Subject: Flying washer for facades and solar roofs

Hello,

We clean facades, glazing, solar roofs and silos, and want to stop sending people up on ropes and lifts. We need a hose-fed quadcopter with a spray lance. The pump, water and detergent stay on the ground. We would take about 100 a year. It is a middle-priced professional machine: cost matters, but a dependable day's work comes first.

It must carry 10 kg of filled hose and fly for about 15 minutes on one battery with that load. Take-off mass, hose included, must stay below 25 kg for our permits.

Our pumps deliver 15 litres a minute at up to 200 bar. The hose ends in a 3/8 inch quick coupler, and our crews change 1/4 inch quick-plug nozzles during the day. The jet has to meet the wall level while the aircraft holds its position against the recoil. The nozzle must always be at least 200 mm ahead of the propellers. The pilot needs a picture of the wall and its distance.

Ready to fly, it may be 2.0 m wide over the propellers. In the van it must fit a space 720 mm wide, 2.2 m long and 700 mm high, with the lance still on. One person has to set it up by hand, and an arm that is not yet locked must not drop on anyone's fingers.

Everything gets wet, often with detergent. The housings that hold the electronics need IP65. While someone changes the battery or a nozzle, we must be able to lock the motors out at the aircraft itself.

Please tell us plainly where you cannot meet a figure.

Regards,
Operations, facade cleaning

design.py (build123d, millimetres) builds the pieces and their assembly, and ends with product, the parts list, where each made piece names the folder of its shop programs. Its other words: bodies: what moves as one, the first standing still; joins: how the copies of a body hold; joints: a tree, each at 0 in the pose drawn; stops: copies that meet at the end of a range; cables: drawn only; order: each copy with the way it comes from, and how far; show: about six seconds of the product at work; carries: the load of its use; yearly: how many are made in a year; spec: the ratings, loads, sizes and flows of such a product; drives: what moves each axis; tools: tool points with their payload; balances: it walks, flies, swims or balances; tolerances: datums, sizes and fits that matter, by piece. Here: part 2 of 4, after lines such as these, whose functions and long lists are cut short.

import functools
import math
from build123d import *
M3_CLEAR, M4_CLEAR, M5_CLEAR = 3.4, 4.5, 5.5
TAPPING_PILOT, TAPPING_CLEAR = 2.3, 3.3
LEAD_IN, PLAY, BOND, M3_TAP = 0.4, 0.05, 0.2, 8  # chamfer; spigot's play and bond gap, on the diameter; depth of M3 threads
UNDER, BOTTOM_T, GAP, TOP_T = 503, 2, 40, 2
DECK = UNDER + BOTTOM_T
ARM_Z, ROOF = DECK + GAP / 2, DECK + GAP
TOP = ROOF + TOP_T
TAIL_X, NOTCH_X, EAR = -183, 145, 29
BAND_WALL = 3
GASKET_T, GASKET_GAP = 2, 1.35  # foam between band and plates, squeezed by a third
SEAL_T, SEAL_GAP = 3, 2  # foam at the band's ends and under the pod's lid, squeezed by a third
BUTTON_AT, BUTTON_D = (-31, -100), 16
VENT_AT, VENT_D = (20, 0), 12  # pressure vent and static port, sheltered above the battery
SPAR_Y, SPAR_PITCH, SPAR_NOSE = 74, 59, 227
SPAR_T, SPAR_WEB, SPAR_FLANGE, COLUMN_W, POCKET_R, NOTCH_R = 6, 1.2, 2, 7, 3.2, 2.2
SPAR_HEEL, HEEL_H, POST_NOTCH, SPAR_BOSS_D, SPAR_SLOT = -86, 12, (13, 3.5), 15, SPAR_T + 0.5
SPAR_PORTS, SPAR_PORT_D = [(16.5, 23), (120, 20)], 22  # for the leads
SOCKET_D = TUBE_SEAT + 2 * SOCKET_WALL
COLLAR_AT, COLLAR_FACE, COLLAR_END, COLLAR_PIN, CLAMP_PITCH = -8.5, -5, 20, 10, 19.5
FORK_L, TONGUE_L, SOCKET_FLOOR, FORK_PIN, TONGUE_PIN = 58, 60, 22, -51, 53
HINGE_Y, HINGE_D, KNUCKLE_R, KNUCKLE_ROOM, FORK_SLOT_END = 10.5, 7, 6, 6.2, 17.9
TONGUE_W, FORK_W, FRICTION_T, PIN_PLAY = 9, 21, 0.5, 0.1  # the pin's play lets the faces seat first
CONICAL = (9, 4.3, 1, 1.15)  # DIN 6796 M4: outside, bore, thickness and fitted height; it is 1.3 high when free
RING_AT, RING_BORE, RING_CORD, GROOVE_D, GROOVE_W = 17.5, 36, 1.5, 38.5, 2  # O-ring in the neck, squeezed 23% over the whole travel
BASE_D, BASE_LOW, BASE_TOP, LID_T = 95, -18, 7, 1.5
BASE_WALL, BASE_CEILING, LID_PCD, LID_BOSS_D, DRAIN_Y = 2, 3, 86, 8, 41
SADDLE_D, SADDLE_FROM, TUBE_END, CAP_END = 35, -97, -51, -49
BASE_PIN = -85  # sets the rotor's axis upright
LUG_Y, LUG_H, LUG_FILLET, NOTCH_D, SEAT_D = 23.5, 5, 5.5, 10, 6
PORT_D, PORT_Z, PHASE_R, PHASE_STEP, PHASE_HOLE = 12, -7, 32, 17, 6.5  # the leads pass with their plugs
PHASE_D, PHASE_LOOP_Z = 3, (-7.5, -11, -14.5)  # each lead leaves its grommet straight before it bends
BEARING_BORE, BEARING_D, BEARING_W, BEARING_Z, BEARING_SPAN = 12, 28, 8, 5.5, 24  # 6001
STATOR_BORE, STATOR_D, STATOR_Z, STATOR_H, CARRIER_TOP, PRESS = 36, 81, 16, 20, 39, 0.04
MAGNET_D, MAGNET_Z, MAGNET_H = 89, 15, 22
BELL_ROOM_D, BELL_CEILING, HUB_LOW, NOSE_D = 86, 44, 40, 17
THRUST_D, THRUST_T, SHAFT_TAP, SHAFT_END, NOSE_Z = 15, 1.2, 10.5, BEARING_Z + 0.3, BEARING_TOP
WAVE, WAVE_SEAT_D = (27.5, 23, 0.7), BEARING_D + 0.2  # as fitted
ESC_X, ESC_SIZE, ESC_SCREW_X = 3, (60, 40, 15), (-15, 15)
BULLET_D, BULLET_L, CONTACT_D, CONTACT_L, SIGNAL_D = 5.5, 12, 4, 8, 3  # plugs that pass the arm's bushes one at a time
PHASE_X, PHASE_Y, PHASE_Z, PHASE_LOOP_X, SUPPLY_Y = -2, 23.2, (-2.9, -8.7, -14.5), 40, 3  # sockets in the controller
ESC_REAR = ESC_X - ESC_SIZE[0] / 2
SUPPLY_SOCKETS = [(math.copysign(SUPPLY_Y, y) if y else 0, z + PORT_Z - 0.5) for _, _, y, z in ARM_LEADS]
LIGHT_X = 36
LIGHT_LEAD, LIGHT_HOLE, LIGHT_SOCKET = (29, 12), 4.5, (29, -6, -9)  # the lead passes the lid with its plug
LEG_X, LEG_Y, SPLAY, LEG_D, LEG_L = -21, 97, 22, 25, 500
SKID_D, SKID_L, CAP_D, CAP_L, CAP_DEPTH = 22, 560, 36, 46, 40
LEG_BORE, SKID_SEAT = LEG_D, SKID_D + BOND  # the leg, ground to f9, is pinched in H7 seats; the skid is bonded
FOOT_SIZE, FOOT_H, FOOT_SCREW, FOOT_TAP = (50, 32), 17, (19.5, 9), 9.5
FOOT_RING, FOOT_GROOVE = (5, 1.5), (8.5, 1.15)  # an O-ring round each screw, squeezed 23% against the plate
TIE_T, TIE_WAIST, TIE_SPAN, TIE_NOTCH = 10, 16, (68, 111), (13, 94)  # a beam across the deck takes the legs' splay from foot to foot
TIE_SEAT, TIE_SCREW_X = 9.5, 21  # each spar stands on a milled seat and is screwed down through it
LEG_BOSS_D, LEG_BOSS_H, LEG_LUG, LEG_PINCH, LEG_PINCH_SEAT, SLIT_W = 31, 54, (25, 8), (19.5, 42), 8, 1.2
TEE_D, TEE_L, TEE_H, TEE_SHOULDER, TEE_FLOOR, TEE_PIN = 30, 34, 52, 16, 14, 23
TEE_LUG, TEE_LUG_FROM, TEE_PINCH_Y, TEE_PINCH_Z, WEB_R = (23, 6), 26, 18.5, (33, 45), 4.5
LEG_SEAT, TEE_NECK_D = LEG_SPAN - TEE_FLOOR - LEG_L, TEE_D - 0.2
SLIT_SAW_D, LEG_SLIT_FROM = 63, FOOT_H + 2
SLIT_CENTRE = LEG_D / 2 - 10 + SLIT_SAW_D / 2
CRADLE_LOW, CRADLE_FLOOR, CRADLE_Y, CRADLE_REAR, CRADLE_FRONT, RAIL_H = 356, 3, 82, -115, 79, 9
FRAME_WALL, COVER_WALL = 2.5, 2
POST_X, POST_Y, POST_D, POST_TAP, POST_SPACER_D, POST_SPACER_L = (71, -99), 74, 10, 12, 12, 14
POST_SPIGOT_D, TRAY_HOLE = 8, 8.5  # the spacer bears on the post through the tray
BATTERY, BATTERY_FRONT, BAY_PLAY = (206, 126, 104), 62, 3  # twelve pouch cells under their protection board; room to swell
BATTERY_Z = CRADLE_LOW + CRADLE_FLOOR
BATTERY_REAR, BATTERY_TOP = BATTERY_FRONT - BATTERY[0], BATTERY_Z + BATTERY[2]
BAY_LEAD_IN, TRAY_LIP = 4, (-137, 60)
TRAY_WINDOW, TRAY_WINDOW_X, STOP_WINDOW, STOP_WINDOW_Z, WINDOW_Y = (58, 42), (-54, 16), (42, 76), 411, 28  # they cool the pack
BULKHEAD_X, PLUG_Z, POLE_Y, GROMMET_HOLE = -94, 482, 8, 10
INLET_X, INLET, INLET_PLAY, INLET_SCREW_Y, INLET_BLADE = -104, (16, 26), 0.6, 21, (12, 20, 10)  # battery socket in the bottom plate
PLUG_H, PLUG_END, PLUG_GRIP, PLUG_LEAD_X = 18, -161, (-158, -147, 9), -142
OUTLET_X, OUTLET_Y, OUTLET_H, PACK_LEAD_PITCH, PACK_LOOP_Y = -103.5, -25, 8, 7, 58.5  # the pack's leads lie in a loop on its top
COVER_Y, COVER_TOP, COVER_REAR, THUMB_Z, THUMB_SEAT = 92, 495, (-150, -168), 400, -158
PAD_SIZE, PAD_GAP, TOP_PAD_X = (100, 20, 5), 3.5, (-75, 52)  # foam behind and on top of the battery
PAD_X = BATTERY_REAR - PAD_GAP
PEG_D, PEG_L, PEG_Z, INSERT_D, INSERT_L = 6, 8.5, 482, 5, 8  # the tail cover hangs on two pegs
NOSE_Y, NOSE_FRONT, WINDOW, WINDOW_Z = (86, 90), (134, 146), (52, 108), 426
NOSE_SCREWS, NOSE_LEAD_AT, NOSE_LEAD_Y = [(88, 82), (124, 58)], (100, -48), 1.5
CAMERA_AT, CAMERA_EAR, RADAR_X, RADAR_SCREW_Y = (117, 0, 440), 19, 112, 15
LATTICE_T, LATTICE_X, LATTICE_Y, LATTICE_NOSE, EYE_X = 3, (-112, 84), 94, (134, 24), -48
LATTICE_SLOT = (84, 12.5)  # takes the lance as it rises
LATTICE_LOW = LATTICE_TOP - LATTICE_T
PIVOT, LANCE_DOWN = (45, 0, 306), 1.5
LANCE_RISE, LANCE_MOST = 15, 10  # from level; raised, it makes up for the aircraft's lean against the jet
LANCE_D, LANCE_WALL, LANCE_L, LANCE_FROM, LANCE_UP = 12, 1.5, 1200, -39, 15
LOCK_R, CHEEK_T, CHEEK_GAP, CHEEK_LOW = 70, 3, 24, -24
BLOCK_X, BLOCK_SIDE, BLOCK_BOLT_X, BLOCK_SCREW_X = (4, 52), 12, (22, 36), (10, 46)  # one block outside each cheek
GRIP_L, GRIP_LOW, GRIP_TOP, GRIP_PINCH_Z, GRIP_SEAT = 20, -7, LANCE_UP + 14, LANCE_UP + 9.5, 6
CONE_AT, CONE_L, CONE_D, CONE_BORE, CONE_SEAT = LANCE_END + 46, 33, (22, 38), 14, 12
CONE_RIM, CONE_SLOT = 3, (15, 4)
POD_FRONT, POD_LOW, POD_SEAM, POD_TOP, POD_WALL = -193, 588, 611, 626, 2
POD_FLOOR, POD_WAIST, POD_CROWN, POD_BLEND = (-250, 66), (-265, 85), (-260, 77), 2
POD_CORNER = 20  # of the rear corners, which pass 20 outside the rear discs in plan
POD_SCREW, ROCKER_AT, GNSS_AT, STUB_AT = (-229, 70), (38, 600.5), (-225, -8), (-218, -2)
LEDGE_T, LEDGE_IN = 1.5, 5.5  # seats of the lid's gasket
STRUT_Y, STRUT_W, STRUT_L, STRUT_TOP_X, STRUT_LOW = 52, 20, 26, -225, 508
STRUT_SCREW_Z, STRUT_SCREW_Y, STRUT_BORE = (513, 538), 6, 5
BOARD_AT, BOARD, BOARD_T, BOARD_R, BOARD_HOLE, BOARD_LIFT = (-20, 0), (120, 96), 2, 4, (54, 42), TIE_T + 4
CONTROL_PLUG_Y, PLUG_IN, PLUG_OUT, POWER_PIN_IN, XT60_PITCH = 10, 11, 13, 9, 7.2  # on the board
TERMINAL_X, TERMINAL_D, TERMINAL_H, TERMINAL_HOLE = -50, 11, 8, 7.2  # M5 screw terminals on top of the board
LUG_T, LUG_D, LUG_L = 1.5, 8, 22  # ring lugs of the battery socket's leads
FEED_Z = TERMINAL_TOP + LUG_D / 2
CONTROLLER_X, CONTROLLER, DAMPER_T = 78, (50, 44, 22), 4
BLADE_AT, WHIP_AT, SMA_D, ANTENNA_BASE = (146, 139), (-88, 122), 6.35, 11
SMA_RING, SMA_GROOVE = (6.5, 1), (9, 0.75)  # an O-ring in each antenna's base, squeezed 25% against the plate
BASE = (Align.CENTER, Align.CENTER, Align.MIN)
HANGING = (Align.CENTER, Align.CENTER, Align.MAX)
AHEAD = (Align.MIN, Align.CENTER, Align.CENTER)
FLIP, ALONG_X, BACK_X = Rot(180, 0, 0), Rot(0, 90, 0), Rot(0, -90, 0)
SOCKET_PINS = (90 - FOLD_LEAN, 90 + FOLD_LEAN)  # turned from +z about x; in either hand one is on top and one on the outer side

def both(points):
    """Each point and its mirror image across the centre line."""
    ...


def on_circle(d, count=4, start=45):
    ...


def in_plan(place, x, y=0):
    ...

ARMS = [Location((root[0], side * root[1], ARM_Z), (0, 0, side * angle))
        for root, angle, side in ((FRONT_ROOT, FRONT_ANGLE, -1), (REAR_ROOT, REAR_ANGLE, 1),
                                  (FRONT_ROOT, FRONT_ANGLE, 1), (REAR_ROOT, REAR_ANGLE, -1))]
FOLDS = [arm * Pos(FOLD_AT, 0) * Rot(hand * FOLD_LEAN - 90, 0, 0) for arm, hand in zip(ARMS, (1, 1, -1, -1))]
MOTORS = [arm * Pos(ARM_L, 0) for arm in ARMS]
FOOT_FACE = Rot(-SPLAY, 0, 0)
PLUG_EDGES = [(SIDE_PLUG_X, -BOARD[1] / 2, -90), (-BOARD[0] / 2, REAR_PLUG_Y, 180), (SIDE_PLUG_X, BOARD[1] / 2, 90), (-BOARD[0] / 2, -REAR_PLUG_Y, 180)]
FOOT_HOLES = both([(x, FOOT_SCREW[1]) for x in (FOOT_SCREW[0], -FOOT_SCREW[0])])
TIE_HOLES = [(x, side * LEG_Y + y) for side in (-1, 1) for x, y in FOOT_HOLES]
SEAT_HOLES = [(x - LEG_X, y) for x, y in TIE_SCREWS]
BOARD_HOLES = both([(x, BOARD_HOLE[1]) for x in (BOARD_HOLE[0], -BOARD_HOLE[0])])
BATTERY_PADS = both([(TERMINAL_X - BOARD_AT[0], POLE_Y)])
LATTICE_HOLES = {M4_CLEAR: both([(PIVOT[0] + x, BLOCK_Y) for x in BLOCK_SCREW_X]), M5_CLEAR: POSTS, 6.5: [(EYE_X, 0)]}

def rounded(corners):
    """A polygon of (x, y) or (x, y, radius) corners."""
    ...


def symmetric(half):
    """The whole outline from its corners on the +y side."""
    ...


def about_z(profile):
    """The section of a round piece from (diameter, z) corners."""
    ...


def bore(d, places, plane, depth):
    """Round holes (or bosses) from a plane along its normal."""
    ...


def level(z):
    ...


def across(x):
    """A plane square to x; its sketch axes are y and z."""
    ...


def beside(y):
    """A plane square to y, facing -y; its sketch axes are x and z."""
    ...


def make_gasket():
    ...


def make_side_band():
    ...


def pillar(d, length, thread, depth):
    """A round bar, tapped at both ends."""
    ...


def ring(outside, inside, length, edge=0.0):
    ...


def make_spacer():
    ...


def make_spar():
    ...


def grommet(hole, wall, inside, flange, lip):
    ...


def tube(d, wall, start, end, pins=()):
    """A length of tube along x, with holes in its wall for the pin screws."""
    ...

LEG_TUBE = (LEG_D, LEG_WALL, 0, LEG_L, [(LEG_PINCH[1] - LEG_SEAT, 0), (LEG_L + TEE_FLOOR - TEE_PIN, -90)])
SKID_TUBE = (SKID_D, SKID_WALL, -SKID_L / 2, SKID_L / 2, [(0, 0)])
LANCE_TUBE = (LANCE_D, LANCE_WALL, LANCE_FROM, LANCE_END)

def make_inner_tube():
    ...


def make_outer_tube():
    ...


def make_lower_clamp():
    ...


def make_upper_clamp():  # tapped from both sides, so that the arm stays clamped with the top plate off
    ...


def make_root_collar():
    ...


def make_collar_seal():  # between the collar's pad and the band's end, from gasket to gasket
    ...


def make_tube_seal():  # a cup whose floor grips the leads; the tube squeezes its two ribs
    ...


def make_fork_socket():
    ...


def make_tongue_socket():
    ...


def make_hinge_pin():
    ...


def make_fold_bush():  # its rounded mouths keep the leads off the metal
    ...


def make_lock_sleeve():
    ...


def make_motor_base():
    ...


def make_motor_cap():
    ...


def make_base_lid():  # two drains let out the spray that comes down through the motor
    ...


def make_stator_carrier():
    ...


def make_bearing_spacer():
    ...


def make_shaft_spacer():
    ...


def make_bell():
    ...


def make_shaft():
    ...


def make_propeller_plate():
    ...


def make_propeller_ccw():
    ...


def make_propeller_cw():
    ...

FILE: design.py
def make_stator():  # 36 wound teeth on a spoked hub
    with BuildPart() as part:
        with BuildSketch(level(STATOR_Z)):
            Circle(29)
            Circle(26, mode=Mode.SUBTRACT)
            Circle(STATOR_BORE / 2 + 2.5)
            with PolarLocations(23.5, 6):
                Rectangle(8, 3)
            with PolarLocations(34, 36):
                Rectangle(STATOR_D - 68, 2.4)
            Circle(STATOR_BORE / 2, mode=Mode.SUBTRACT)
        extrude(amount=STATOR_H)
        with Locations((0, 0, STATOR_Z + STATOR_H / 2)):
            with PolarLocations(34, 36):
                Box(9, 4.6, STATOR_H + 5)
    return part.part


def make_magnet_ring():  # 42 magnets in a steel ring
    with BuildPart() as part:
        with BuildSketch(level(MAGNET_Z)):
            Circle((MAGNET_D - PLAY) / 2)
            Circle(BELL_ROOM_D / 2, mode=Mode.SUBTRACT)
            with PolarLocations(STATOR_D / 2 + 1.8, 42):
                Rectangle(2.4, 5)
        extrude(amount=MAGNET_H)
    return part.part


def make_speed_controller():  # plus is a pin and minus a socket, so that they can't be swapped
    (plus, minus, signal), (light_x, light_y, light_z) = SUPPLY_SOCKETS, LIGHT_SOCKET
    with BuildPart() as part:
        with BuildSketch(level(BASE_LOW)):
            with Locations((ESC_X, 0)):
                RectangleRounded(*ESC_SIZE[:2], 4)
            with Locations((light_x - 4, light_y)):  # the corner that holds the light's plug and lead
                Rectangle(*ESC_SIZE[:2], align=Align.MIN, mode=Mode.SUBTRACT)
        extrude(amount=ESC_SIZE[2])
        add(block(PHASE_X - 20, PHASE_X, -PHASE_Y - 4, -PHASE_Y + 4, BASE_LOW, PHASE_Z[0] + 3))
        add(bore(CONTACT_D, [(-PHASE_Y, z) for z in PHASE_Z], across(PHASE_X), -CONTACT_L), mode=Mode.SUBTRACT)
        add(bore(CONTACT_D + PRESS, [plus], across(ESC_REAR), -CONTACT_L))
        add(bore(CONTACT_D, [minus], across(ESC_REAR), CONTACT_L), mode=Mode.SUBTRACT)
        add(bore(SIGNAL_D, [signal], across(ESC_REAR), CONTACT_L), mode=Mode.SUBTRACT)
        add(bore(SIGNAL_D, [(light_x, light_z)], beside(light_y), CONTACT_L), mode=Mode.SUBTRACT)
        add(bore(3, [(x, 0) for x in ESC_SCREW_X], level(BASE_LOW), 8), mode=Mode.SUBTRACT)
    return part.part


def round_plug(d, contact):
    with BuildPart() as part:
        Cylinder(d / 2, BULLET_L, align=BASE)
        Cylinder((contact + PRESS) / 2, CONTACT_L, align=HANGING)
    return part.part


def make_bullet_socket():
    with BuildPart() as part:
        Cylinder(BULLET_D / 2, BULLET_L, align=BASE)
        Cylinder(CONTACT_D / 2, CONTACT_L, align=BASE, mode=Mode.SUBTRACT)
    return part.part


def make_phase_grommet():
    return grommet(PHASE_HOLE, BASE_TOP - BASE_CEILING, PHASE_D, PHASE_HOLE + 2, 1)


def make_lead_bush():
    with BuildPart() as part:
        revolve(about_z([(10.2, -1), (PORT_D + 1, -1), (PORT_D + 1, 0), (PORT_D, 0), (PORT_D, 6.2), (PORT_D + 2.5, 6.2), (PORT_D + 2.5, 7.2),
                         (10.2, 7.2)]), Axis.Z)
    return part.part


def make_navigation_light():
    with BuildPart() as part:
        with BuildSketch():
            with Locations((LIGHT_X, 0)):
                RectangleRounded(22, 34, 3)
            Circle(BASE_D / 2 - 1, mode=Mode.INTERSECT)
        extrude(amount=-8)
        chamfer(part.edges().group_by(Axis.Z)[0], 1)
        add(bore(LIGHT_HOLE - 0.2, [LIGHT_LEAD], level(0), LID_T + 1))  # moulded on the lead, it keeps it off the lid's edge
    return part.part


# ---------------------------------------------------------------- landing gear

def pinch_section(d, reach, half):
    """A round boss with a pinch lug toward +x."""
    with BuildSketch(mode=Mode.PRIVATE) as sketch:
        Circle(d / 2)
        Rectangle(reach, 2 * half, align=(Align.MIN, Align.CENTER))
        fillet([v for v in sketch.vertices() if 0 < v.X < reach - 1], WEB_R)
    return sketch.sketch


def slit_section(low, high):
    """What the slitting saw takes: it comes in from the mouth and runs out through the lug."""
    with BuildSketch(mode=Mode.PRIVATE) as sketch:
        with Locations((SLIT_CENTRE, (low + high) / 2 + SLIT_SAW_D / 2)):
            SlotOverall(high - low + SLIT_SAW_D, SLIT_SAW_D, rotation=90)
    return sketch.sketch


def make_leg_socket():
    c = LEAD_IN
    with BuildPart() as part:
        with BuildSketch(level(FOOT_H)):
            RectangleRounded(*FOOT_SIZE, 4)
        extrude(amount=-2 * FOOT_H)
        split(bisect_by=Plane(FOOT_FACE), keep=Keep.TOP)
        extrude(level(FOOT_H) * pinch_section(LEG_BOSS_D, *LEG_LUG), LEG_BOSS_H - FOOT_H)
        revolve(about_z([(0, LEG_SEAT), (LEG_BORE, LEG_SEAT), (LEG_BORE, LEG_BOSS_H - c), (LEG_BORE + 2 * c, LEG_BOSS_H), (0, LEG_BOSS_H)]),
                Axis.Z, mode=Mode.SUBTRACT)
        extrude(Plane.XZ * slit_section(LEG_SLIT_FROM, LEG_BOSS_H), SLIT_W / 2, both=True, mode=Mode.SUBTRACT)
        add(bore(4, [LEG_PINCH], beside(FOOT_SIZE[1]), 2 * FOOT_SIZE[1]), mode=Mode.SUBTRACT)
        add(bore(M4_CLEAR, [LEG_PINCH], beside(0), FOOT_SIZE[1]), mode=Mode.SUBTRACT)
        add(bore(LEG_PINCH_SEAT, [LEG_PINCH], beside(-LEG_LUG[1]), FOOT_SIZE[1]), mode=Mode.SUBTRACT)
        add(bore(3, [(0, LEG_PINCH[1])], across(0), -LEG_BOSS_D), mode=Mode.SUBTRACT)
        for d, depth in (FOOT_GROOVE, (4, FOOT_TAP), (3.3, FOOT_TAP + 2)):
            add(bore(d, FOOT_HOLES, Plane(FOOT_FACE), depth), mode=Mode.SUBTRACT)
    return part.part


def tie_blank():
    x, (inner, outer), (gap, crotch) = FOOT_SIZE[0] / 2, TIE_SPAN, TIE_NOTCH
    half = [(TIE_WAIST / 2, inner, 10), (x, inner, 3), (x, outer, 4), (gap, outer, 4), (gap, crotch, 8)]
    with BuildPart() as part:
        with BuildSketch():
            add(symmetric(half + [(-along, *rest) for along, *rest in half[::-1]]))
        extrude(amount=TIE_T)
    return part.part


def make_leg_tie():
    blank = tie_blank()
    with BuildPart() as part:
        add(blank)
        with Locations(*up(both([(0, SPAR_Y)]), TIE_SEAT)):
            Box(2 * FOOT_SIZE[0], SPAR_SLOT, TIE_T, align=BASE, mode=Mode.SUBTRACT)
        for d, places in ((M4_CLEAR, TIE_HOLES), (M3_CLEAR, SEAT_HOLES)):
            add(bore(d, places, level(0), TIE_T), mode=Mode.SUBTRACT)
    return part.part


def tee_outline():
    """The tee seen along the skid."""
    r = TEE_D / 2
    with BuildSketch(mode=Mode.PRIVATE) as sketch:
        add(rounded([(-r, 0), (r, 0), (r, TEE_LUG_FROM, WEB_R), (TEE_LUG[0], TEE_LUG_FROM, 2), (TEE_LUG[0], TEE_H), (-r, TEE_H)]))
        Circle(r)
    return sketch.sketch


def tee_neck():
    """The tee's upper part seen along the leg."""
    return pinch_section(TEE_NECK_D, TEE_LUG[0] + 1, TEE_LUG[1]).rotate(Axis.Z, 90)


def make_skid_tee():
    c, pinch = LEAD_IN, [(TEE_PINCH_Y, z) for z in TEE_PINCH_Z]
    with BuildSketch() as waste:
        Rectangle(3 * TEE_D, 3 * TEE_D)
        add(tee_neck(), mode=Mode.SUBTRACT)
    with BuildPart() as part:
        extrude(Plane.YZ * tee_outline(), TEE_L / 2, both=True)
        extrude(level(TEE_SHOULDER) * waste.sketch, TEE_H, mode=Mode.SUBTRACT)
        add(bore(SKID_SEAT, [(0, 0)], across(-TEE_L / 2), TEE_L), mode=Mode.SUBTRACT)
        revolve(about_z([(0, TEE_FLOOR), (LEG_BORE, TEE_FLOOR), (LEG_BORE, TEE_H - c), (LEG_BORE + 2 * c, TEE_H), (0, TEE_H)]),
                Axis.Z, mode=Mode.SUBTRACT)
        extrude(Plane.YZ * slit_section(TEE_FLOOR, TEE_H), SLIT_W / 2, both=True, mode=Mode.SUBTRACT)
        add(bore(3, pinch, across(-TEE_L), TEE_L), mode=Mode.SUBTRACT)
        add(bore(M3_CLEAR, pinch, across(0), TEE_L), mode=Mode.SUBTRACT)
        add(bore(SEAT_D, pinch, across(TEE_LUG[1]), TEE_L), mode=Mode.SUBTRACT)
        add(bore(3, [(0, 0)], beside(TEE_D), TEE_D), mode=Mode.SUBTRACT)
        add(bore(3, [(0, TEE_PIN)], beside(0), TEE_D), mode=Mode.SUBTRACT)
    return part.part


def make_leg():
    return tube(*LEG_TUBE)


def make_skid():
    return tube(*SKID_TUBE)


def make_skid_cap():  # stretched over the skid, with eight gripping ribs inside
    grip = SKID_D - 1
    with BuildPart() as part:
        revolve(about_z([(grip + 2, 0), (CAP_D - 5, 0, 2), (CAP_D, 12, 20), (CAP_D, CAP_L - 16, 20), (CAP_D - 5, CAP_L, 8), (0, CAP_L),
                         (0, CAP_DEPTH), (grip, CAP_DEPTH), (grip, 2)]), Axis.Z)
        add(bore(2, on_circle(grip + 1.2, 8), level(4), CAP_DEPTH - 3))
        add(bore(3, on_circle(CAP_D + 1.4, 10, 18 + SPLAY), level(0), CAP_L), mode=Mode.SUBTRACT)
    return part.part


# ---------------------------------------------------------------- cradle and covers

def block(x0, x1, y0, y1, z0, z1):
    return Solid.make_box(x1 - x0, y1 - y0, z1 - z0, Plane((x0, y0, z0)))


BAY_Y, BAY_TOP, PILLAR_REACH = BATTERY[1] / 2 + BAY_PLAY, BATTERY_TOP + PAD_GAP, 8
REAR_PILLAR, FRONT_PILLAR = (CRADLE_REAR, POST_X[1] + PILLAR_REACH), (POST_X[0] - PILLAR_REACH, CRADLE_FRONT)


def make_battery_tray():
    between, w, (lip, lip_y) = (REAR_PILLAR[1] + 0.2, FRONT_PILLAR[0] - 1.2), FRAME_WALL, TRAY_LIP
    with BuildPart() as part:
        add(block(CRADLE_REAR, CRADLE_FRONT, 0, CRADLE_Y, CRADLE_LOW, BATTERY_Z))
        add(block(*between, CRADLE_Y - w, CRADLE_Y, CRADLE_LOW, CRADLE_LOW + RAIL_H))
        add(block(*between, BAY_Y + 0.5, BAY_Y + 0.5 + w, CRADLE_LOW, CRADLE_LOW + RAIL_H))  # battery guide
        extrude(Plane.XZ * rounded([(CRADLE_REAR, CRADLE_LOW), (CRADLE_REAR, BATTERY_Z), (lip + 12, BATTERY_Z), (lip, BATTERY_Z - BAY_LEAD_IN),
                                    (lip, CRADLE_LOW - BAY_LEAD_IN + 1), (lip + 12, CRADLE_LOW)]), lip_y, dir=(0, 1, 0))  # to rest the battery on
        add(bore(TRAY_HOLE, [(x, POST_Y) for x in POST_X], level(CRADLE_LOW), CRADLE_FLOOR), mode=Mode.SUBTRACT)
        with BuildSketch(level(CRADLE_LOW)):
            with Locations(*[(x, WINDOW_Y) for x in TRAY_WINDOW_X]):
                RectangleRounded(*TRAY_WINDOW, 10)
        extrude(amount=CRADLE_FLOOR, mode=Mode.SUBTRACT)
        mirror(about=Plane.XZ)
    return part.part


def pillar_on_post(span, post_x):
    with BuildPart(mode=Mode.PRIVATE) as part:
        add(block(*span, BAY_Y, CRADLE_Y, BATTERY_Z, UNDER))
        add(bore(POST_D + 0.5, [(post_x, POST_Y)], level(BATTERY_Z), UNDER), mode=Mode.SUBTRACT)
    return part.part


def hold_down(corners):
    """Half of the ledge that carries a foam pad above the battery; its lower rear corner is a ramp."""
    with BuildPart(mode=Mode.PRIVATE) as part:
        extrude(Plane.XZ * rounded([(x, BAY_TOP + z) for x, z in corners]), PAD_SIZE[0] / 2 + 1, dir=(0, 1, 0))
    return part.part


def make_front_frame():
    rear = TOP_PAD_X[1] - PAD_SIZE[1] / 2
    with BuildPart() as part:
        add(pillar_on_post(FRONT_PILLAR, POST_X[0]))
        add(block(BATTERY_FRONT, BATTERY_FRONT + FRAME_WALL, 0, BAY_Y + FRAME_WALL, BATTERY_Z, UNDER))  # battery stop
        add(hold_down([(BATTERY_FRONT, 0), (rear, 0), (rear - 4, 2), (rear - 4, 3), (BATTERY_FRONT, 5)]))
        with BuildSketch(across(BATTERY_FRONT)):
            with Locations((WINDOW_Y, STOP_WINDOW_Z)):
                RectangleRounded(*STOP_WINDOW, 10)
        extrude(amount=FRAME_WALL, mode=Mode.SUBTRACT)
        mirror(about=Plane.XZ)
    return part.part


def make_rear_frame():
    rear, front = (TOP_PAD_X[0] + side * PAD_SIZE[1] / 2 for side in (-1, 1))
    mouth = [(CRADLE_REAR, BAY_Y), (CRADLE_REAR + 2 * BAY_PLAY, BAY_Y), (CRADLE_REAR, BAY_Y + BAY_PLAY)]
    with BuildPart() as part:
        add(pillar_on_post(REAR_PILLAR, POST_X[1]))
        extrude(level(BATTERY_Z) * rounded(mouth), UNDER - BATTERY_Z, mode=Mode.SUBTRACT)  # lead-in
        add(block(BULKHEAD_X, REAR_PILLAR[1], 0, BAY_Y, BAY_TOP + BAY_LEAD_IN, UNDER))  # shields the battery plug
        add(hold_down([(front, 0), (rear, 0), (BULKHEAD_X, BAY_LEAD_IN), (BULKHEAD_X, 9), (front, 2)]))
        add(bore(INSERT_D, [(POST_Y, THUMB_Z)], across(CRADLE_REAR), 12), mode=Mode.SUBTRACT)
        add(bore(PEG_D + 0.4, [(POST_Y, PEG_Z)], across(CRADLE_REAR), PEG_L + 0.5), mode=Mode.SUBTRACT)
        mirror(about=Plane.XZ)
    return part.part


def tail_body(wall):
    """The tail cover's outside, or with a wall the room in it."""
    plans = [level(z) * symmetric([(CRADLE_REAR - wall, COVER_Y - wall, 3 - wall), (x + wall, COVER_Y - wall, 14 - wall)])
             for x, z in zip(COVER_REAR, (CRADLE_LOW + wall, COVER_TOP - wall))]
    return Solid.make_loft([plan.wire() for plan in plans], ruled=True)


def make_tail_cover():
    w, thumbs = COVER_WALL, [(y, THUMB_Z) for y in (POST_Y, -POST_Y)]
    with BuildPart(mode=Mode.PRIVATE) as beam:  # carries the battery's pad from boss to boss
        add(block(COVER_REAR[1], PAD_X, -POST_Y, POST_Y, THUMB_Z - PAD_SIZE[1] / 2, THUMB_Z + PAD_SIZE[1] / 2))
        add(tail_body(1), mode=Mode.INTERSECT)
    with BuildPart() as part:
        add(tail_body(0))
        fillet(part.edges().group_by(Axis.Z)[0], 2)
        add(tail_body(w), mode=Mode.SUBTRACT)
        add(block(CRADLE_REAR - 5, CRADLE_REAR, -BAY_Y, BAY_Y, CRADLE_LOW + w, COVER_TOP - w), mode=Mode.SUBTRACT)
        add(bore(12, thumbs, across(THUMB_SEAT), CRADLE_REAR - THUMB_SEAT))
        add(beam.part)
        add(bore(M4_CLEAR, thumbs, across(THUMB_SEAT), CRADLE_REAR - THUMB_SEAT), mode=Mode.SUBTRACT)
        add(bore(INSERT_D, thumbs, across(THUMB_SEAT), INSERT_L + 1), mode=Mode.SUBTRACT)  # keeps the thumb screw captive
        add(block(TRAY_LIP[0] - 0.5, CRADLE_REAR, -TRAY_LIP[1] - 0.5, TRAY_LIP[1] + 0.5, CRADLE_LOW, BATTERY_Z), mode=Mode.SUBTRACT)
        add(bore(PEG_D, [(y, PEG_Z) for y, _ in thumbs], across(CRADLE_REAR), PEG_L))
        chamfer(part.edges().group_by(Axis.X)[-1], 1)
    return part.part


def nose_body(wall):
    """The nose cover's outside, or with a wall the room in it, open at the back and top."""
    plans = []
    for z in (CRADLE_LOW + wall, UNDER + wall):
        t = (z - CRADLE_LOW) / (UNDER - CRADLE_LOW)
        front, y = (low + (high - low) * t - wall for low, high in (NOSE_FRONT, NOSE_Y))
        plans.append(level(z) * symmetric([(CRADLE_FRONT - wall, y), (front - 38 + wall / 2, y, 28 - wall), (front, 42 - wall / 3, 20 - wall)]))
    return Solid.make_loft([plan.wire() for plan in plans], ruled=True)


NOSE_LEAN = math.degrees(math.atan2(NOSE_FRONT[1] - NOSE_FRONT[0], UNDER - CRADLE_LOW))
NOSE_UP = Vector(math.sin(math.radians(NOSE_LEAN)), 0, math.cos(math.radians(NOSE_LEAN)))
WINDOW_PLANE = Plane(Vector(NOSE_FRONT[0] - COVER_WALL, 0, CRADLE_LOW) + NOSE_UP * (WINDOW_Z - CRADLE_LOW), (0, 1, 0), (NOSE_UP.Z, 0, -NOSE_UP.X))
WINDOW_T, WINDOW_LAP = 2, 4


def make_nose_cover():
    x, _, z = CAMERA_AT
    with BuildPart(mode=Mode.PRIVATE) as inside:
        add(block(x - 13, x + 13, -COVER_Y, COVER_Y, z - 3, z))  # camera shelf
        add(bore(8, both([(x, CAMERA_EAR)]), level(z), -10))
        add(bore(13, both(NOSE_SCREWS), level(UNDER), -12))
        add(nose_body(1), mode=Mode.INTERSECT)
    with BuildPart() as part:
        add(nose_body(0))
        fillet([e for e in part.edges().group_by(Axis.Z)[0] if e.center().X > CRADLE_FRONT + 1], 3)
        add(nose_body(COVER_WALL), mode=Mode.SUBTRACT)
        add(inside.part)
        with BuildSketch(WINDOW_PLANE.offset(-1)):
            RectangleRounded(*WINDOW, 10)
        extrude(amount=2 * COVER_WALL, mode=Mode.SUBTRACT)
        add(bore(TAPPING_PILOT, both(NOSE_SCREWS), level(UNDER), -12), mode=Mode.SUBTRACT)
        add(bore(TAPPING_PILOT, both([(x, CAMERA_EAR)]), level(z), -10), mode=Mode.SUBTRACT)
        add(bore(M3_CLEAR, both([(RADAR_X, RADAR_SCREW_Y)]), level(CRADLE_LOW), COVER_WALL), mode=Mode.SUBTRACT)
    return part.part


def panel(length, width, thickness, radius):
    with BuildPart() as part:
        with BuildSketch():
            RectangleRounded(length, width, radius)
        extrude(amount=thickness)
    return part.part


def make_window():
    return panel(WINDOW[0] + 2 * WINDOW_LAP, WINDOW[1] + 2 * WINDOW_LAP, WINDOW_T, 10 + WINDOW_LAP)


def make_battery_pad():
    return panel(*PAD_SIZE, 3)


def make_damper():
    return panel(*CONTROLLER[:2], DAMPER_T, 3)


def make_post():
    return pillar(POST_D, UNDER - BATTERY_Z, 5, POST_TAP)


POST_SPIGOT = [(POST_SPIGOT_D - LEAD_IN, POST_SPACER_L + CRADLE_FLOOR), (POST_SPIGOT_D, POST_SPACER_L + CRADLE_FLOOR - LEAD_IN),
               (POST_SPIGOT_D, POST_SPACER_L), (POST_SPACER_D, POST_SPACER_L)]


def make_post_spacer():
    with BuildPart() as part:
        revolve(about_z([(M5_CLEAR, 0), (M5_CLEAR, POST_SPIGOT[0][1]), *POST_SPIGOT, (POST_SPACER_D, LEAD_IN), (POST_SPACER_D - 2 * LEAD_IN, 0)]), Axis.Z)
    return part.part


def make_lattice_plate():
    (rear, front), (nose, nose_y), y = LATTICE_X, LATTICE_NOSE, LATTICE_Y
    with BuildPart() as part:
        with BuildSketch():
            add(symmetric([(rear, y, 12), (front, y, 12), (front + 8, nose_y + 14, 20), (nose, nose_y, 8), (nose, LATTICE_SLOT[1], 2),
                           (*LATTICE_SLOT, 6)]))
            for x in (-72, -16, 40):
                for side in (1, -1):
                    add(rounded([(x - 21, side * 28, 4), (x + 21, side * 28, 4), (x, side * 68, 4)]), mode=Mode.SUBTRACT)
            for x in (-44, 12):
                for side in (1, -1):
                    add(rounded([(x - 23, side * (y - 8), 4), (x + 23, side * (y - 8), 4), (x, side * 36, 4)]), mode=Mode.SUBTRACT)
            with Locations((-6, 0), (-84, 0)):  # the forward one takes the inlet elbow as the lance dips
                RectangleRounded(40, 28, 6, mode=Mode.SUBTRACT)
        extrude(amount=LATTICE_T)
        for d, places in LATTICE_HOLES.items():
            add(bore(d, places, level(0), LATTICE_T), mode=Mode.SUBTRACT)
    return part.part


# ---------------------------------------------------------------- lance

CHEEK_TOP = LATTICE_LOW - PIVOT[2]
BLOCK_BOLTS = [(x, CHEEK_TOP - BLOCK_SIDE / 2) for x in BLOCK_BOLT_X]
PIVOT_HOLE, SLOT_W = 5.1, 5.2

def make_lance_cheek():
    slack = math.degrees((SLOT_W - 5) / 2 / LOCK_R)
    with BuildPart() as part:
        with BuildSketch():
            add(rounded([(-12, CHEEK_TOP, 2), (-12, -9, 8), (10, -9, 8), (22, 14, 8), (LOCK_R - 20, 14, 8), (LOCK_R - 12, CHEEK_LOW, 7),
                         (LOCK_R + 10, CHEEK_LOW, 9), (LOCK_R + 15, CHEEK_TOP, 2)]))
            with BuildLine(mode=Mode.PRIVATE) as path:
                CenterArc((0, 0), LOCK_R, LANCE_RISE - slack, 2 * slack - LANCE_RISE - LANCE_MOST)
            SlotArc(path.edge(), SLOT_W, mode=Mode.SUBTRACT)
            Circle(PIVOT_HOLE / 2, mode=Mode.SUBTRACT)
            with Locations(*BLOCK_BOLTS):
                Circle(M4_CLEAR / 2, mode=Mode.SUBTRACT)
        extrude(amount=CHEEK_T)
    return part.part


def make_lance_block():
    with BuildPart() as part:
        add(block(*BLOCK_X, -BLOCK_SIDE / 2, BLOCK_SIDE / 2, CHEEK_TOP - BLOCK_SIDE, CHEEK_TOP))
        add(bore(4, BLOCK_BOLTS, beside(BLOCK_SIDE / 2), BLOCK_SIDE), mode=Mode.SUBTRACT)
        add(bore(4, [(x, 0) for x in BLOCK_SCREW_X], level(CHEEK_TOP), -BLOCK_SIDE), mode=Mode.SUBTRACT)
    return part.part


GRIP_W = CHEEK_GAP - 0.2  # the cheeks spring onto it


def grip_outline():
    return Plane.XZ * rounded([(side * GRIP_L / 2, z, 4) for side, z in ((-1, GRIP_LOW), (1, GRIP_LOW), (1, GRIP_TOP), (-1, GRIP_TOP))])


def make_lance_clamp():
    half, pinch = GRIP_L / 2, [(0, GRIP_PINCH_Z)]
    with BuildPart() as part:
        extrude(grip_outline(), GRIP_W / 2, both=True)
        add(bore(LANCE_D, [(0, LANCE_UP)], across(-half), GRIP_L), mode=Mode.SUBTRACT)
        add(block(-half, half, -SLIT_W / 2, SLIT_W / 2, LANCE_UP, GRIP_TOP), mode=Mode.SUBTRACT)
        add(bore(PIVOT_HOLE, [(0, 0)], beside(GRIP_W / 2), GRIP_W), mode=Mode.SUBTRACT)
        add(bore(3, pinch, beside(0), GRIP_W), mode=Mode.SUBTRACT)
        add(bore(M3_CLEAR, pinch, beside(0), -GRIP_W), mode=Mode.SUBTRACT)
        add(bore(SEAT_D, pinch, beside(GRIP_SEAT), -GRIP_W), mode=Mode.SUBTRACT)
    return part.part


def make_lance():
    return tube(*LANCE_TUBE)


def make_nozzle_cone():
    seat = CONE_BORE + 2 * BOND
    with BuildPart() as part:
        revolve(about_z([(seat + 2 * LEAD_IN, 0), (CONE_D[0], 0), (CONE_D[0], CONE_RIM), (CONE_D[1], CONE_L - CONE_RIM), (CONE_D[1], CONE_L),
                         (CONE_D[1] - 4, CONE_L), (seat + 6, CONE_SEAT), (seat, CONE_SEAT), (seat, LEAD_IN)]), Axis.Z)
        with BuildSketch(Plane.XZ):
            with Locations((0, CONE_SEAT)):
                SlotOverall(*CONE_SLOT, rotation=90)
        extrude(amount=CONE_D[1], both=True, mode=Mode.SUBTRACT)
    return part.part


def hexagon(flats, plane, length):
    with BuildSketch(plane, mode=Mode.PRIVATE) as sketch:
        RegularPolygon(flats / 2, 6, major_radius=False)
    return Solid.extrude(sketch.sketch.face(), plane.z_dir * length)


G14, WATER_BORE, ELBOW_X, ELBOW_LOW, COUPLER_L, ORIFICE = 13.16, 8, -18, -16, 27, 1.3  # G1/4 thread; 15 l/min at 200 bar


def make_inlet_elbow():
    with BuildPart() as part:
        add(hexagon(19, across(-3), 12))
        add(block(ELBOW_X - 8.5, -3, -8.5, 8.5, ELBOW_LOW, 8.5))
        add(bore(LANCE_D, [(0, 0)], across(0), 10), mode=Mode.SUBTRACT)
        add(bore(WATER_BORE, [(0, 0)], across(ELBOW_X - 4), 30), mode=Mode.SUBTRACT)
        add(bore(WATER_BORE, [(ELBOW_X, 0)], level(0), ELBOW_LOW), mode=Mode.SUBTRACT)
        add(bore(G14, [(ELBOW_X, 0)], level(ELBOW_LOW), 10), mode=Mode.SUBTRACT)
    return part.part


def make_inlet_plug():  # 3/8 inch quick plug
    with BuildPart() as part:
        revolve(about_z([(0, 9), (G14, 9), (G14, 0), (15, 0), (15, -11), (12.5, -12), (12.5, -15), (15, -16), (15, -19), (12.7, -21),
                         (12.7, -27), (0, -27)]), Axis.Z)
        add(hexagon(17, level(-6), 6))
        add(bore(WATER_BORE, [(0, 0)], level(9), -36), mode=Mode.SUBTRACT)
    return part.part


def make_tip_fitting():
    with BuildPart() as part:
        add(hexagon(19, level(-9), 11))
        add(bore(G14, [(0, 0)], level(2), 9))
        add(bore(LANCE_D, [(0, 0)], level(0), -9), mode=Mode.SUBTRACT)
        add(bore(WATER_BORE, [(0, 0)], level(0), 11), mode=Mode.SUBTRACT)
    return part.part


def make_coupler():
    with BuildPart() as part:
        revolve(about_z([(G14, 0), (17, 0), (17, 3), (21, 4), (21, 8), (20, 9), (20, 19), (22, 20), (22, COUPLER_L - 3), (17, COUPLER_L - 2),
                         (17, COUPLER_L), (11.8, COUPLER_L), (11.8, 23), (9.8, 22), (9.8, 21), (11.8, 20), (11.8, 13), (WATER_BORE, 13),
                         (WATER_BORE, 10), (G14, 10)]), Axis.Z)
    return part.part


def make_nozzle():
    with BuildPart() as part:
        revolve(about_z([(6, -31), (11.8, -31), (11.8, -24), (9.8, -23), (9.8, -22), (11.8, -21), (11.8, -17), (14, -17), (14, -7), (21, -6),
                         (21, 0), (CONE_BORE, 0), (CONE_BORE, CONE_SEAT), (ORIFICE, CONE_SEAT), (ORIFICE, CONE_SEAT - 2), (6, CONE_SEAT - 6)]), Axis.Z)
    return part.part


def make_hose_eye():
    with BuildPart() as part:
        add(bore(6, [(0, 0)], level(0), 12))
        add(bore(17, [(0, 0)], level(0), -6))
        with Locations((0, 0, -16)):
            Torus(11, 3, rotation=(90, 0, 0))
    return part.part


# ---------------------------------------------------------------- pod

def pod_body(sections, wall=0):
    """A faceted body through (rear, half width, front, z, flare) sections."""
    plans = [level(z) * symmetric([(front - wall, y - wall * flare, 5 - wall), (rear + wall * flare, y - wall * flare, POD_CORNER - wall)])
             for rear, y, front, z, flare in sections]
    return Solid.make_loft([plan.wire() for plan in plans], ruled=True)


def pod_ring(outer):
    """A ring round the pod's waist, from this far inside its skin to the inner edge of the ledge."""
    rear, y = POD_WAIST
    with BuildSketch(mode=Mode.PRIVATE) as sketch:
        for inset, mode in ((outer, Mode.ADD), (LEDGE_IN, Mode.SUBTRACT)):
            add(symmetric([(POD_FRONT - inset, y - inset, 3.5), (rear + inset, y - inset, POD_CORNER - inset)]), mode=mode)
    return sketch.sketch


POD_LIP = POD_SEAM - 3
POD_SCREWS = both([POD_SCREW])
STRUT_SCREWS = [(STRUT_TOP_X, side * STRUT_Y + y) for side in (1, -1) for y in (STRUT_SCREW_Y, -STRUT_SCREW_Y)]
ROCKER, ROCKER_BEZEL, ROCKER_PLAY, ROCKER_BARB, ROCKER_L = (19, 12.7), (25, 19), 0.3, 0.7, 17.1  # snap-in switch for a 19.2 x 12.9 opening


def make_pod_shell():
    w, (y, z), (wide, high) = POD_WALL, ROCKER_AT, [(size + ROCKER_PLAY) / 2 for size in ROCKER]
    with BuildPart(mode=Mode.PRIVATE) as outside:
        add(pod_body([(*POD_FLOOR, POD_FRONT, POD_LOW, 1), (*POD_WAIST, POD_FRONT, POD_LIP, 1), (*POD_WAIST, POD_FRONT, POD_SEAM, 1)]))
        fillet(outside.edges().group_by(Axis.Z)[0], POD_BLEND)
    with BuildPart(mode=Mode.PRIVATE) as bosses:
        add(bore(11, POD_SCREWS, level(POD_LOW), POD_SEAM - POD_LOW))
        add(outside.part, mode=Mode.INTERSECT)
    with BuildPart() as part:
        add(outside.part)
        with BuildSketch(level(POD_LOW)):  # hollow stub between the struts
            with Locations(STUB_AT):
                RectangleRounded(22, 22, 3)
        extrude(amount=-26)
        add(pod_body([(*POD_FLOOR, POD_FRONT, POD_LOW + w, 0.5), (*POD_WAIST, POD_FRONT, POD_LIP + 1, 1.2), (*POD_WAIST, POD_FRONT, POD_SEAM + 1, 1.2)], w),
            mode=Mode.SUBTRACT)
        add(bore(17, [STUB_AT], level(POD_LOW + w), -26), mode=Mode.SUBTRACT)
        extrude(level(POD_SEAM - SEAL_GAP) * pod_ring(1.2), -LEDGE_T)
        add(bosses.part)
        with BuildSketch(level(POD_LOW + w)):  # pads over the struts, which make the floor as thick as the wire seals are long
            with Locations(*both([(STRUT_TOP_X, STRUT_Y)])):
                RectangleRounded(12, STRUT_W, 3)
        extrude(amount=BAND_WALL - w)
        add(bore(TAPPING_CLEAR, POD_SCREWS, level(POD_LOW), POD_SEAM), mode=Mode.SUBTRACT)
        add(bore(6.5, POD_SCREWS, level(POD_LOW), POD_LIP - POD_LOW), mode=Mode.SUBTRACT)
        add(bore(TAPPING_CLEAR, STRUT_SCREWS, level(POD_LOW), BAND_WALL), mode=Mode.SUBTRACT)
        add(bore(STRUT_BORE, both([(STRUT_TOP_X, STRUT_Y)]), level(POD_LOW), BAND_WALL), mode=Mode.SUBTRACT)
        add(block(POD_FRONT - w, POD_FRONT, y - wide, y + wide, z - high, z + high), mode=Mode.SUBTRACT)
    return part.part


def make_pod_lid():
    w, front = POD_WALL, POD_FRONT - 3
    with BuildPart() as part:
        add(pod_body([(*POD_WAIST, POD_FRONT, POD_SEAM, 1), (*POD_CROWN, front, POD_TOP, 1)]))
        fillet(part.edges().group_by(Axis.Z)[-1], POD_BLEND)
        add(pod_body([(*POD_WAIST, POD_FRONT, POD_SEAM - 1, 1), (*POD_CROWN, front, POD_TOP - w, 1)], w), mode=Mode.SUBTRACT)
        extrude(level(POD_SEAM) * pod_ring(1.5), LEDGE_T)
        add(bore(8, POD_SCREWS, level(POD_SEAM), POD_TOP - POD_SEAM - 1))
        add(bore(TAPPING_PILOT, POD_SCREWS, level(POD_SEAM), 10), mode=Mode.SUBTRACT)
    return part.part


def make_pod_gasket():
    with BuildPart() as part:
        extrude(pod_ring(POD_WALL + 0.7), SEAL_T)
    return part.part


STRUT_KNEE_X = TAIL_X - STRUT_L / 2 - 1
STRUT_WAY = [(TAIL_X + 1, ARM_Z), (STRUT_KNEE_X, ARM_Z), (STRUT_KNEE_X, TOP), (STRUT_TOP_X, POD_LOW - 6), (STRUT_TOP_X, POD_LOW + 1)]


def make_pod_strut():
    rear, front = STRUT_TOP_X - STRUT_L / 2, STRUT_TOP_X + STRUT_L / 2
    with BuildPart() as part:
        extrude(Plane.XZ * rounded([(TAIL_X, STRUT_LOW), (TAIL_X, ROOF), (front, POD_LOW), (rear, POD_LOW), (TAIL_X - STRUT_L, ROOF, 12),
                                    (TAIL_X - STRUT_L + 8, STRUT_LOW, 6)]), STRUT_W / 2, both=True)
        flanks = part.faces().filter_by(Axis.Y).edges()
        fillet([e for e in flanks if e.center().X < TAIL_X - 1 and e.center().Z < POD_LOW - 1], POD_BLEND)
        with BuildLine(Plane.XZ) as way:
            FilletPolyline(*STRUT_WAY, radius=10)
        with BuildSketch(Plane((STRUT_WAY[0][0], 0, ARM_Z), z_dir=(1, 0, 0))):
            Circle(STRUT_BORE / 2)
        sweep(path=way.wire(), mode=Mode.SUBTRACT)
        add(bore(TAPPING_PILOT, [(0, z) for z in STRUT_SCREW_Z], across(TAIL_X), -8), mode=Mode.SUBTRACT)
        add(bore(TAPPING_PILOT, both([(STRUT_TOP_X, STRUT_SCREW_Y)]), level(POD_LOW), -9), mode=Mode.SUBTRACT)
    return part.part


# ---------------------------------------------------------------- electrics

def make_power_board():
    with BuildPart() as part:
        with BuildSketch():
            RectangleRounded(*BOARD, BOARD_R)
            with Locations(*BOARD_HOLES):
                Circle(1.6, mode=Mode.SUBTRACT)
            with Locations(*BATTERY_PADS):
                Circle(TERMINAL_HOLE / 2, mode=Mode.SUBTRACT)
            with Locations(*[in_plan(Location((x, y), turn), -POWER_PIN_IN, side * XT60_PITCH / 2) for x, y, turn in PLUG_EDGES for side in (1, -1)]):
                Circle(1.35, mode=Mode.SUBTRACT)
        extrude(amount=BOARD_T)
    return part.part


def make_arm_plug():  # a mated XT60 pair
    with BuildPart() as part:
        extrude(across(-PLUG_IN) * rounded([(-7.8, 0), (7.8, 0), (7.8, 8.2, 3), (-7.8, 8.2)]), PLUG_IN + PLUG_OUT)
    return part.part


def make_board_terminal():
    shank, low = TERMINAL_HOLE - 0.2, -2
    with BuildPart() as part:
        revolve(about_z([(5, low), (shank, low), (shank, BOARD_T), (TERMINAL_D, BOARD_T), (TERMINAL_D, BOARD_T + TERMINAL_H),
                         (5, BOARD_T + TERMINAL_H)]), Axis.Z)
    return part.part


def make_battery_lug():
    with BuildPart() as part:
        Cylinder(TERMINAL_D / 2, LUG_T, align=BASE)
        add(block(-10, 0, -3, 3, 0, LUG_T))
        add(bore(LUG_D, [(0, LUG_D / 2)], across(-LUG_L), LUG_L - 8))
        Cylinder(5.3 / 2, LUG_T, align=BASE, mode=Mode.SUBTRACT)
    return part.part


def make_battery():
    length, _, height = BATTERY
    with BuildPart() as part:
        Box(*BATTERY, align=(Align.MAX, Align.CENTER, Align.MIN))
        fillet(part.edges().filter_by(Axis.X), 5)
        chamfer(part.edges().group_by(Axis.X)[-1], 3)
        with BuildSketch(level(height - 30)):  # pull loop
            with Locations((-length, 0)):
                RectangleRounded(18, 80, 6)
                RectangleRounded(15, 77, 4.5, mode=Mode.SUBTRACT)
        extrude(amount=20)
        with Locations((OUTLET_X - BATTERY_FRONT, OUTLET_Y, height)):  # outlet of the leads
            Box(2 * PACK_LEAD_PITCH + 1, 15, OUTLET_H, align=(Align.CENTER, Align.MAX, Align.MIN))
    return part.part


def make_battery_socket():  # its mouth faces the tail; its back and its leads are inside the sealed body
    low = PLUG_Z - PLUG_H / 2
    with BuildPart() as part:
        with BuildSketch(level(low)):
            RectangleRounded(*INLET, 2)
        extrude(amount=FEED_Z + 4 - low)
        with BuildSketch(level(DECK)):
            RectangleRounded(INLET[0] + 6, 2 * INLET_SCREW_Y + 10, 4)
        extrude(amount=8)
        with Locations((-INLET[0] / 2, 0, PLUG_Z)):
            Box(*INLET_BLADE, align=AHEAD, mode=Mode.SUBTRACT)
        add(bore(3, both([(0, INLET_SCREW_Y)]), level(DECK), 7), mode=Mode.SUBTRACT)
    return part.part


def make_battery_plug():
    face, y, (rear, front, waist) = INLET_X - INLET[0] / 2, INLET[1] / 2, PLUG_GRIP
    with BuildPart() as part:
        extrude(symmetric([(face, y), (front, y), (front - 3, waist, 3), (rear, waist, 2), (rear, y), (PLUG_END, y, 1)]), PLUG_H / 2, both=True)
        with Locations((face, 0)):
            Box(*INLET_BLADE[:2], INLET_BLADE[2] + PRESS, align=AHEAD)
    return part.part


def make_pressure_vent():  # its membrane passes air and holds back water
    with BuildPart() as part:
        add(hexagon(17, level(0), -7))
        add(bore(VENT_D, [(0, 0)], level(0), 8))
        add(bore(7, [(0, 0)], level(8), -14), mode=Mode.SUBTRACT)
        add(bore(3, [(0, -3.5)], beside(10), 20), mode=Mode.SUBTRACT)
    return part.part


def grommet_for(d, leads):  # a thin membrane closes on the leads
    t = BOTTOM_T
    with BuildPart() as part:
        revolve(about_z([(0, t + 0.9), (8, t + 0.9), (8, -1.5), (13, -1.5), (13, 0), (GROMMET_HOLE, 0), (GROMMET_HOLE, t), (13, t), (13, t + 1.5),
                         (0, t + 1.5)]), Axis.Z)
        add(bore(d, leads, level(t), 1.5), mode=Mode.SUBTRACT)
    return part.part


def make_wire_seal():
    rib, core = STRUT_BORE + 0.5, STRUT_BORE - 0.6
    with BuildPart() as part:
        revolve(about_z([(2.5, -BAND_WALL), (core, -BAND_WALL), (rib, -2.2), (core, -1.5), (rib, -0.8), (core, 0), (6.4, 0), (6.4, 1), (2.5, 1)]), Axis.Z)
    return part.part


def make_camera():
    with BuildPart() as part:
        add(block(-12, 8, -13, 13, 0, 26))
        add(block(-5, 5, -CAMERA_EAR - 4, CAMERA_EAR + 4, 0, 2))
        add(bore(15, [(0, 14)], across(8), 10))
        add(bore(TAPPING_CLEAR, both([(0, CAMERA_EAR)]), level(0), 2), mode=Mode.SUBTRACT)
    return part.part


def make_radar():
    with BuildPart() as part:
        add(block(-8, 12, -24, 24, 0, 58))
        fillet(part.edges().filter_by(Axis.Z), 3)
        add(bore(3, both([(0, RADAR_SCREW_Y)]), level(0), 8), mode=Mode.SUBTRACT)
    return part.part


def make_blade_antenna():
    with BuildPart() as part:
        for y, z, width, thick in ((0, 0, 28, ANTENNA_BASE), (10, -114, 28, 8)):
            with BuildSketch(level(z)):
                with Locations((0, y)):
                    RectangleRounded(width, thick, 2.5)
        loft()
        add(bore(SMA_GROOVE[0], [(0, 0)], level(0), -SMA_GROOVE[1]), mode=Mode.SUBTRACT)
        add(bore(SMA_D, [(0, 0)], level(8), -8 - SMA_GROOVE[1]))
    return part.part


def make_whip_antenna():
    groove, deep = SMA_GROOVE
    with BuildPart() as part:
        revolve(about_z([(0, 8), (SMA_D, 8), (SMA_D, -deep), (groove, -deep), (groove, 0), (ANTENNA_BASE, 0), (ANTENNA_BASE, -10), (8, -12),
                         (7, -62, 3), (0, -62)]), Axis.Z)
    return part.part


def make_arming_button():
    with BuildPart() as part:
        revolve(about_z([(0, 2.5), (12, 2.5), (12, 1.6), (16, 1.6), (18, 0.6), (18, 0), (BUTTON_D, 0), (BUTTON_D, -12), (13, -12),
                         (13, -20), (0, -20)]), Axis.Z)
    return part.part


def make_rocker_switch():
    grip = POD_WALL + GASKET_GAP
    with BuildPart() as part:
        with BuildSketch():
            RectangleRounded(*ROCKER_BEZEL, 2)
        extrude(amount=2)
        Box(*ROCKER, 11, align=HANGING)
        Box(7.8, 4.8, ROCKER_L, align=HANGING)
        for side in (1, -1):
            edge = side * ROCKER[0] / 2
            extrude(Plane.XZ * rounded([(edge, -grip), (edge + side * ROCKER_BARB, -grip), (edge, -grip - 6)]), 3, both=True)
        extrude(Plane.XZ * rounded([(-8.3, 2), (8.3, 2), (8.3, 5), (-8.3, 3)]), 5, both=True)
    return part.part


def make_rocker_gasket():  # under the switch's bezel, squeezed by a third
    with BuildPart() as part:
        with BuildSketch():
            RectangleRounded(*ROCKER_BEZEL, 2)
            Rectangle(*ROCKER, mode=Mode.SUBTRACT)
        extrude(amount=GASKET_T)
    return part.part


# ---------------------------------------------------------------- standard parts

def button_screw(d, length):
    head, high = 1.9 * d, 0.55 * d
    with BuildPart() as part:
        revolve(about_z([(0, -length), (0.78 * d, -length), (d, 0.12 * d - length), (d, 0), (head, 0), (head, 0.15 * high),
                         (0.8 * head, 0.65 * high), (0.45 * head, high), (0, high)]), Axis.Z)
        add(hexagon(0.62 * d, level(high), -0.6 * high), mode=Mode.SUBTRACT)
    return part.part


def cap_screw(d, length):
    head, key = {3: (5.5, 2.5), 4: (7, 3), 5: (8.5, 4)}[d]
    with BuildPart() as part:
        revolve(about_z([(0, -length), (0.78 * d, -length), (d, 0.12 * d - length), (d, 0), (head, 0), (head, 0.9 * d),
                         (0.9 * head, d), (0, d)]), Axis.Z)
        add(hexagon(key, level(d), -0.55 * d), mode=Mode.SUBTRACT)
    return part.part


def make_tapping_screw():
    with BuildPart() as part:
        revolve(about_z([(0, -9.5), (0.6, -9.5), (2.9, -7.2), (2.9, 0), (5.5, 0), (5.5, 1.4), (3.6, 2.4), (0, 2.4)]), Axis.Z)
    return part.part


def make_thumb_screw():  # its waist runs free in the cover's insert
    with BuildPart() as part:
        revolve(about_z([(0, -50), (4, -50), (4, -40), (2.8, -39), (2.8, 0), (8, 0), (8, 6), (16, 6), (16, 9.5), (0, 9.5)]), Axis.Z)
    return part.part


def nut(d, flats, high, collar=0):
    with BuildPart() as part:
        add(hexagon(flats, level(0), high))
        if collar:
            add(bore(0.94 * flats, [(0, 0)], level(high), collar))
        add(bore(d, [(0, 0)], level(0), high + collar), mode=Mode.SUBTRACT)
    return part.part


def make_wing_nut():
    with BuildPart() as part:
        Cone(5, 4, 6.5, align=BASE)
        for side in (1, -1):
            extrude(Plane.XZ * rounded([(3.5 * side, 2.3), (12.5 * side, 8), (12.5 * side, 11.5), (8.5 * side, 13), (3.5 * side, 6.5)]), 1, both=True)
        add(bore(5, [(0, 0)], level(0), 7), mode=Mode.SUBTRACT)
    return part.part


def make_insert():
    with BuildPart() as part:
        revolve(about_z([(4, 0), (INSERT_D, 0), (INSERT_D, -INSERT_L), (4, -INSERT_L)]), Axis.Z)
    return part.part


def make_conical_washer():
    outside, inside, thick, high = CONICAL
    with BuildPart() as part:
        revolve(about_z([(outside, 0), (outside, thick), (inside, high), (inside, high - thick)]), Axis.Z)
    return part.part


def o_ring(inside, cord):
    with BuildPart() as part:
        Torus((inside + cord) / 2, cord / 2)
    return part.part


def up(points, z):
    """Places at height z for screws that stand head up."""
    return [Pos(x, y, z) for x, y in points]


def down(points, z):
    """Places at height z for screws and nuts that hang head down."""
    return [Pos(x, y, z) * FLIP for x, y in points]


def each(frames, places):
    return [frame * place for frame in frames for place in places]


if __name__ == "__main__":
    side_band, gasket, spacer, post, post_spacer = make_side_band(), make_gasket(), make_spacer(), make_post(), make_post_spacer()
    inner_tube, outer_tube, root_collar = make_inner_tube(), make_outer_tube(), make_root_collar()
    lower_clamp, upper_clamp, collar_seal, tube_seal, wire_seal = make_lower_clamp(), make_upper_clamp(), make_collar_seal(), make_tube_seal(), make_wire_seal()
    fork, tongue, sleeve, hinge_pin, friction_ring = make_fork_socket(), make_tongue_socket(), make_lock_sleeve(), make_hinge_pin(), o_ring(RING_BORE, RING_CORD)
    friction_washer, conical_washer = ring(2 * KNUCKLE_R, HINGE_D + PIN_PLAY, FRICTION_T), make_conical_washer()
    spar, spar_grommet, phase_grommet = make_spar(), grommet(SPAR_PORT_D, SPAR_WEB, SPAR_PORT_D - 3, SPAR_PORT_D + 3, 1.5), make_phase_grommet()
    foot_ring, antenna_ring = o_ring(*FOOT_RING), o_ring(*SMA_RING)
    base, cap, lid, carrier, bearing_spacer = make_motor_base(), make_motor_cap(), make_base_lid(), make_stator_carrier(), make_bearing_spacer()
    bell, shaft, prop_plate, ccw, cw = make_bell(), make_shaft(), make_propeller_plate(), make_propeller_ccw(), make_propeller_cw()
    stator, magnets, esc, light = make_stator(), make_magnet_ring(), make_speed_controller(), make_navigation_light()
    bullet, bullet_socket, signal_plug = round_plug(BULLET_D, CONTACT_D), make_bullet_socket(), round_plug(SIGNAL_D + 1, SIGNAL_D)
    fold_bush, lance_block, pad, thrust_washer = make_fold_bush(), make_lance_block(), make_battery_pad(), ring(THRUST_D, 5.3, THRUST_T)
    inner_ring, outer_ring, lead_bush = ring(17.1, BEARING_BORE, BEARING_W), ring(BEARING_D, 17.7, BEARING_W), make_lead_bush()
    wave_washer, washer, board_spacer, insert = ring(*WAVE), ring(10, 5.3, 1), ring(6, 3, BOARD_LIFT), make_insert()
    leg_socket, leg, tee, skid, skid_cap = make_leg_socket(), make_leg(), make_skid_tee(), make_skid(), make_skid_cap()
    cheek, lance_clamp, strut, arm_plug = make_lance_cheek(), make_lance_clamp(), make_pod_strut(), make_arm_plug()
    terminal, lug, shaft_spacer = make_board_terminal(), make_battery_lug(), make_shaft_spacer()
    blade, whip, thumb_screw, tapping = make_blade_antenna(), make_whip_antenna(), make_thumb_screw(), make_tapping_screw()
    m3x5, m3x6, m3x8, m3x20, m3x30 = (button_screw(3, length) for length in (5, 6, 8, 20, 30))
    m4x8, m4x10, m4x12, m4x20 = (button_screw(4, length) for length in (8, 10, 12, 20))
    m5x8, m5x10, m5x12, m5x30 = (button_screw(5, length) for length in (8, 10, 12, 30))
    m3x10, m3x12, m4x16, m5x40 = cap_screw(3, 10), cap_screw(3, 12), cap_screw(4, 16), cap_screw(5, 40)
    sma_nut, rocker = nut(SMA_D, 8, 2), Pos(POD_FRONT, *ROCKER_AT) * ALONG_X * Rot(0, 0, 90)
    spars, hinges = up(both([(0, SPAR_Y)]), DECK), each(FOLDS, [Pos(0, HINGE_Y)])
    bearings = each(MOTORS, [Pos(0, 0, BEARING_Z), Pos(0, 0, BEARING_Z + BEARING_SPAN)])
    pins = [place for arm, fold, motor in zip(ARMS, FOLDS, MOTORS) for place in (
        arm * Pos(COLLAR_PIN, 0, SOCKET_D / 2),
        *[fold * Rot(turn, 0, 0) * Pos(x, 0, SOCKET_D / 2) for x in (FORK_PIN, TONGUE_PIN) for turn in SOCKET_PINS],
        motor * FLIP * Pos(BASE_PIN, 0, SADDLE_D / 2))]
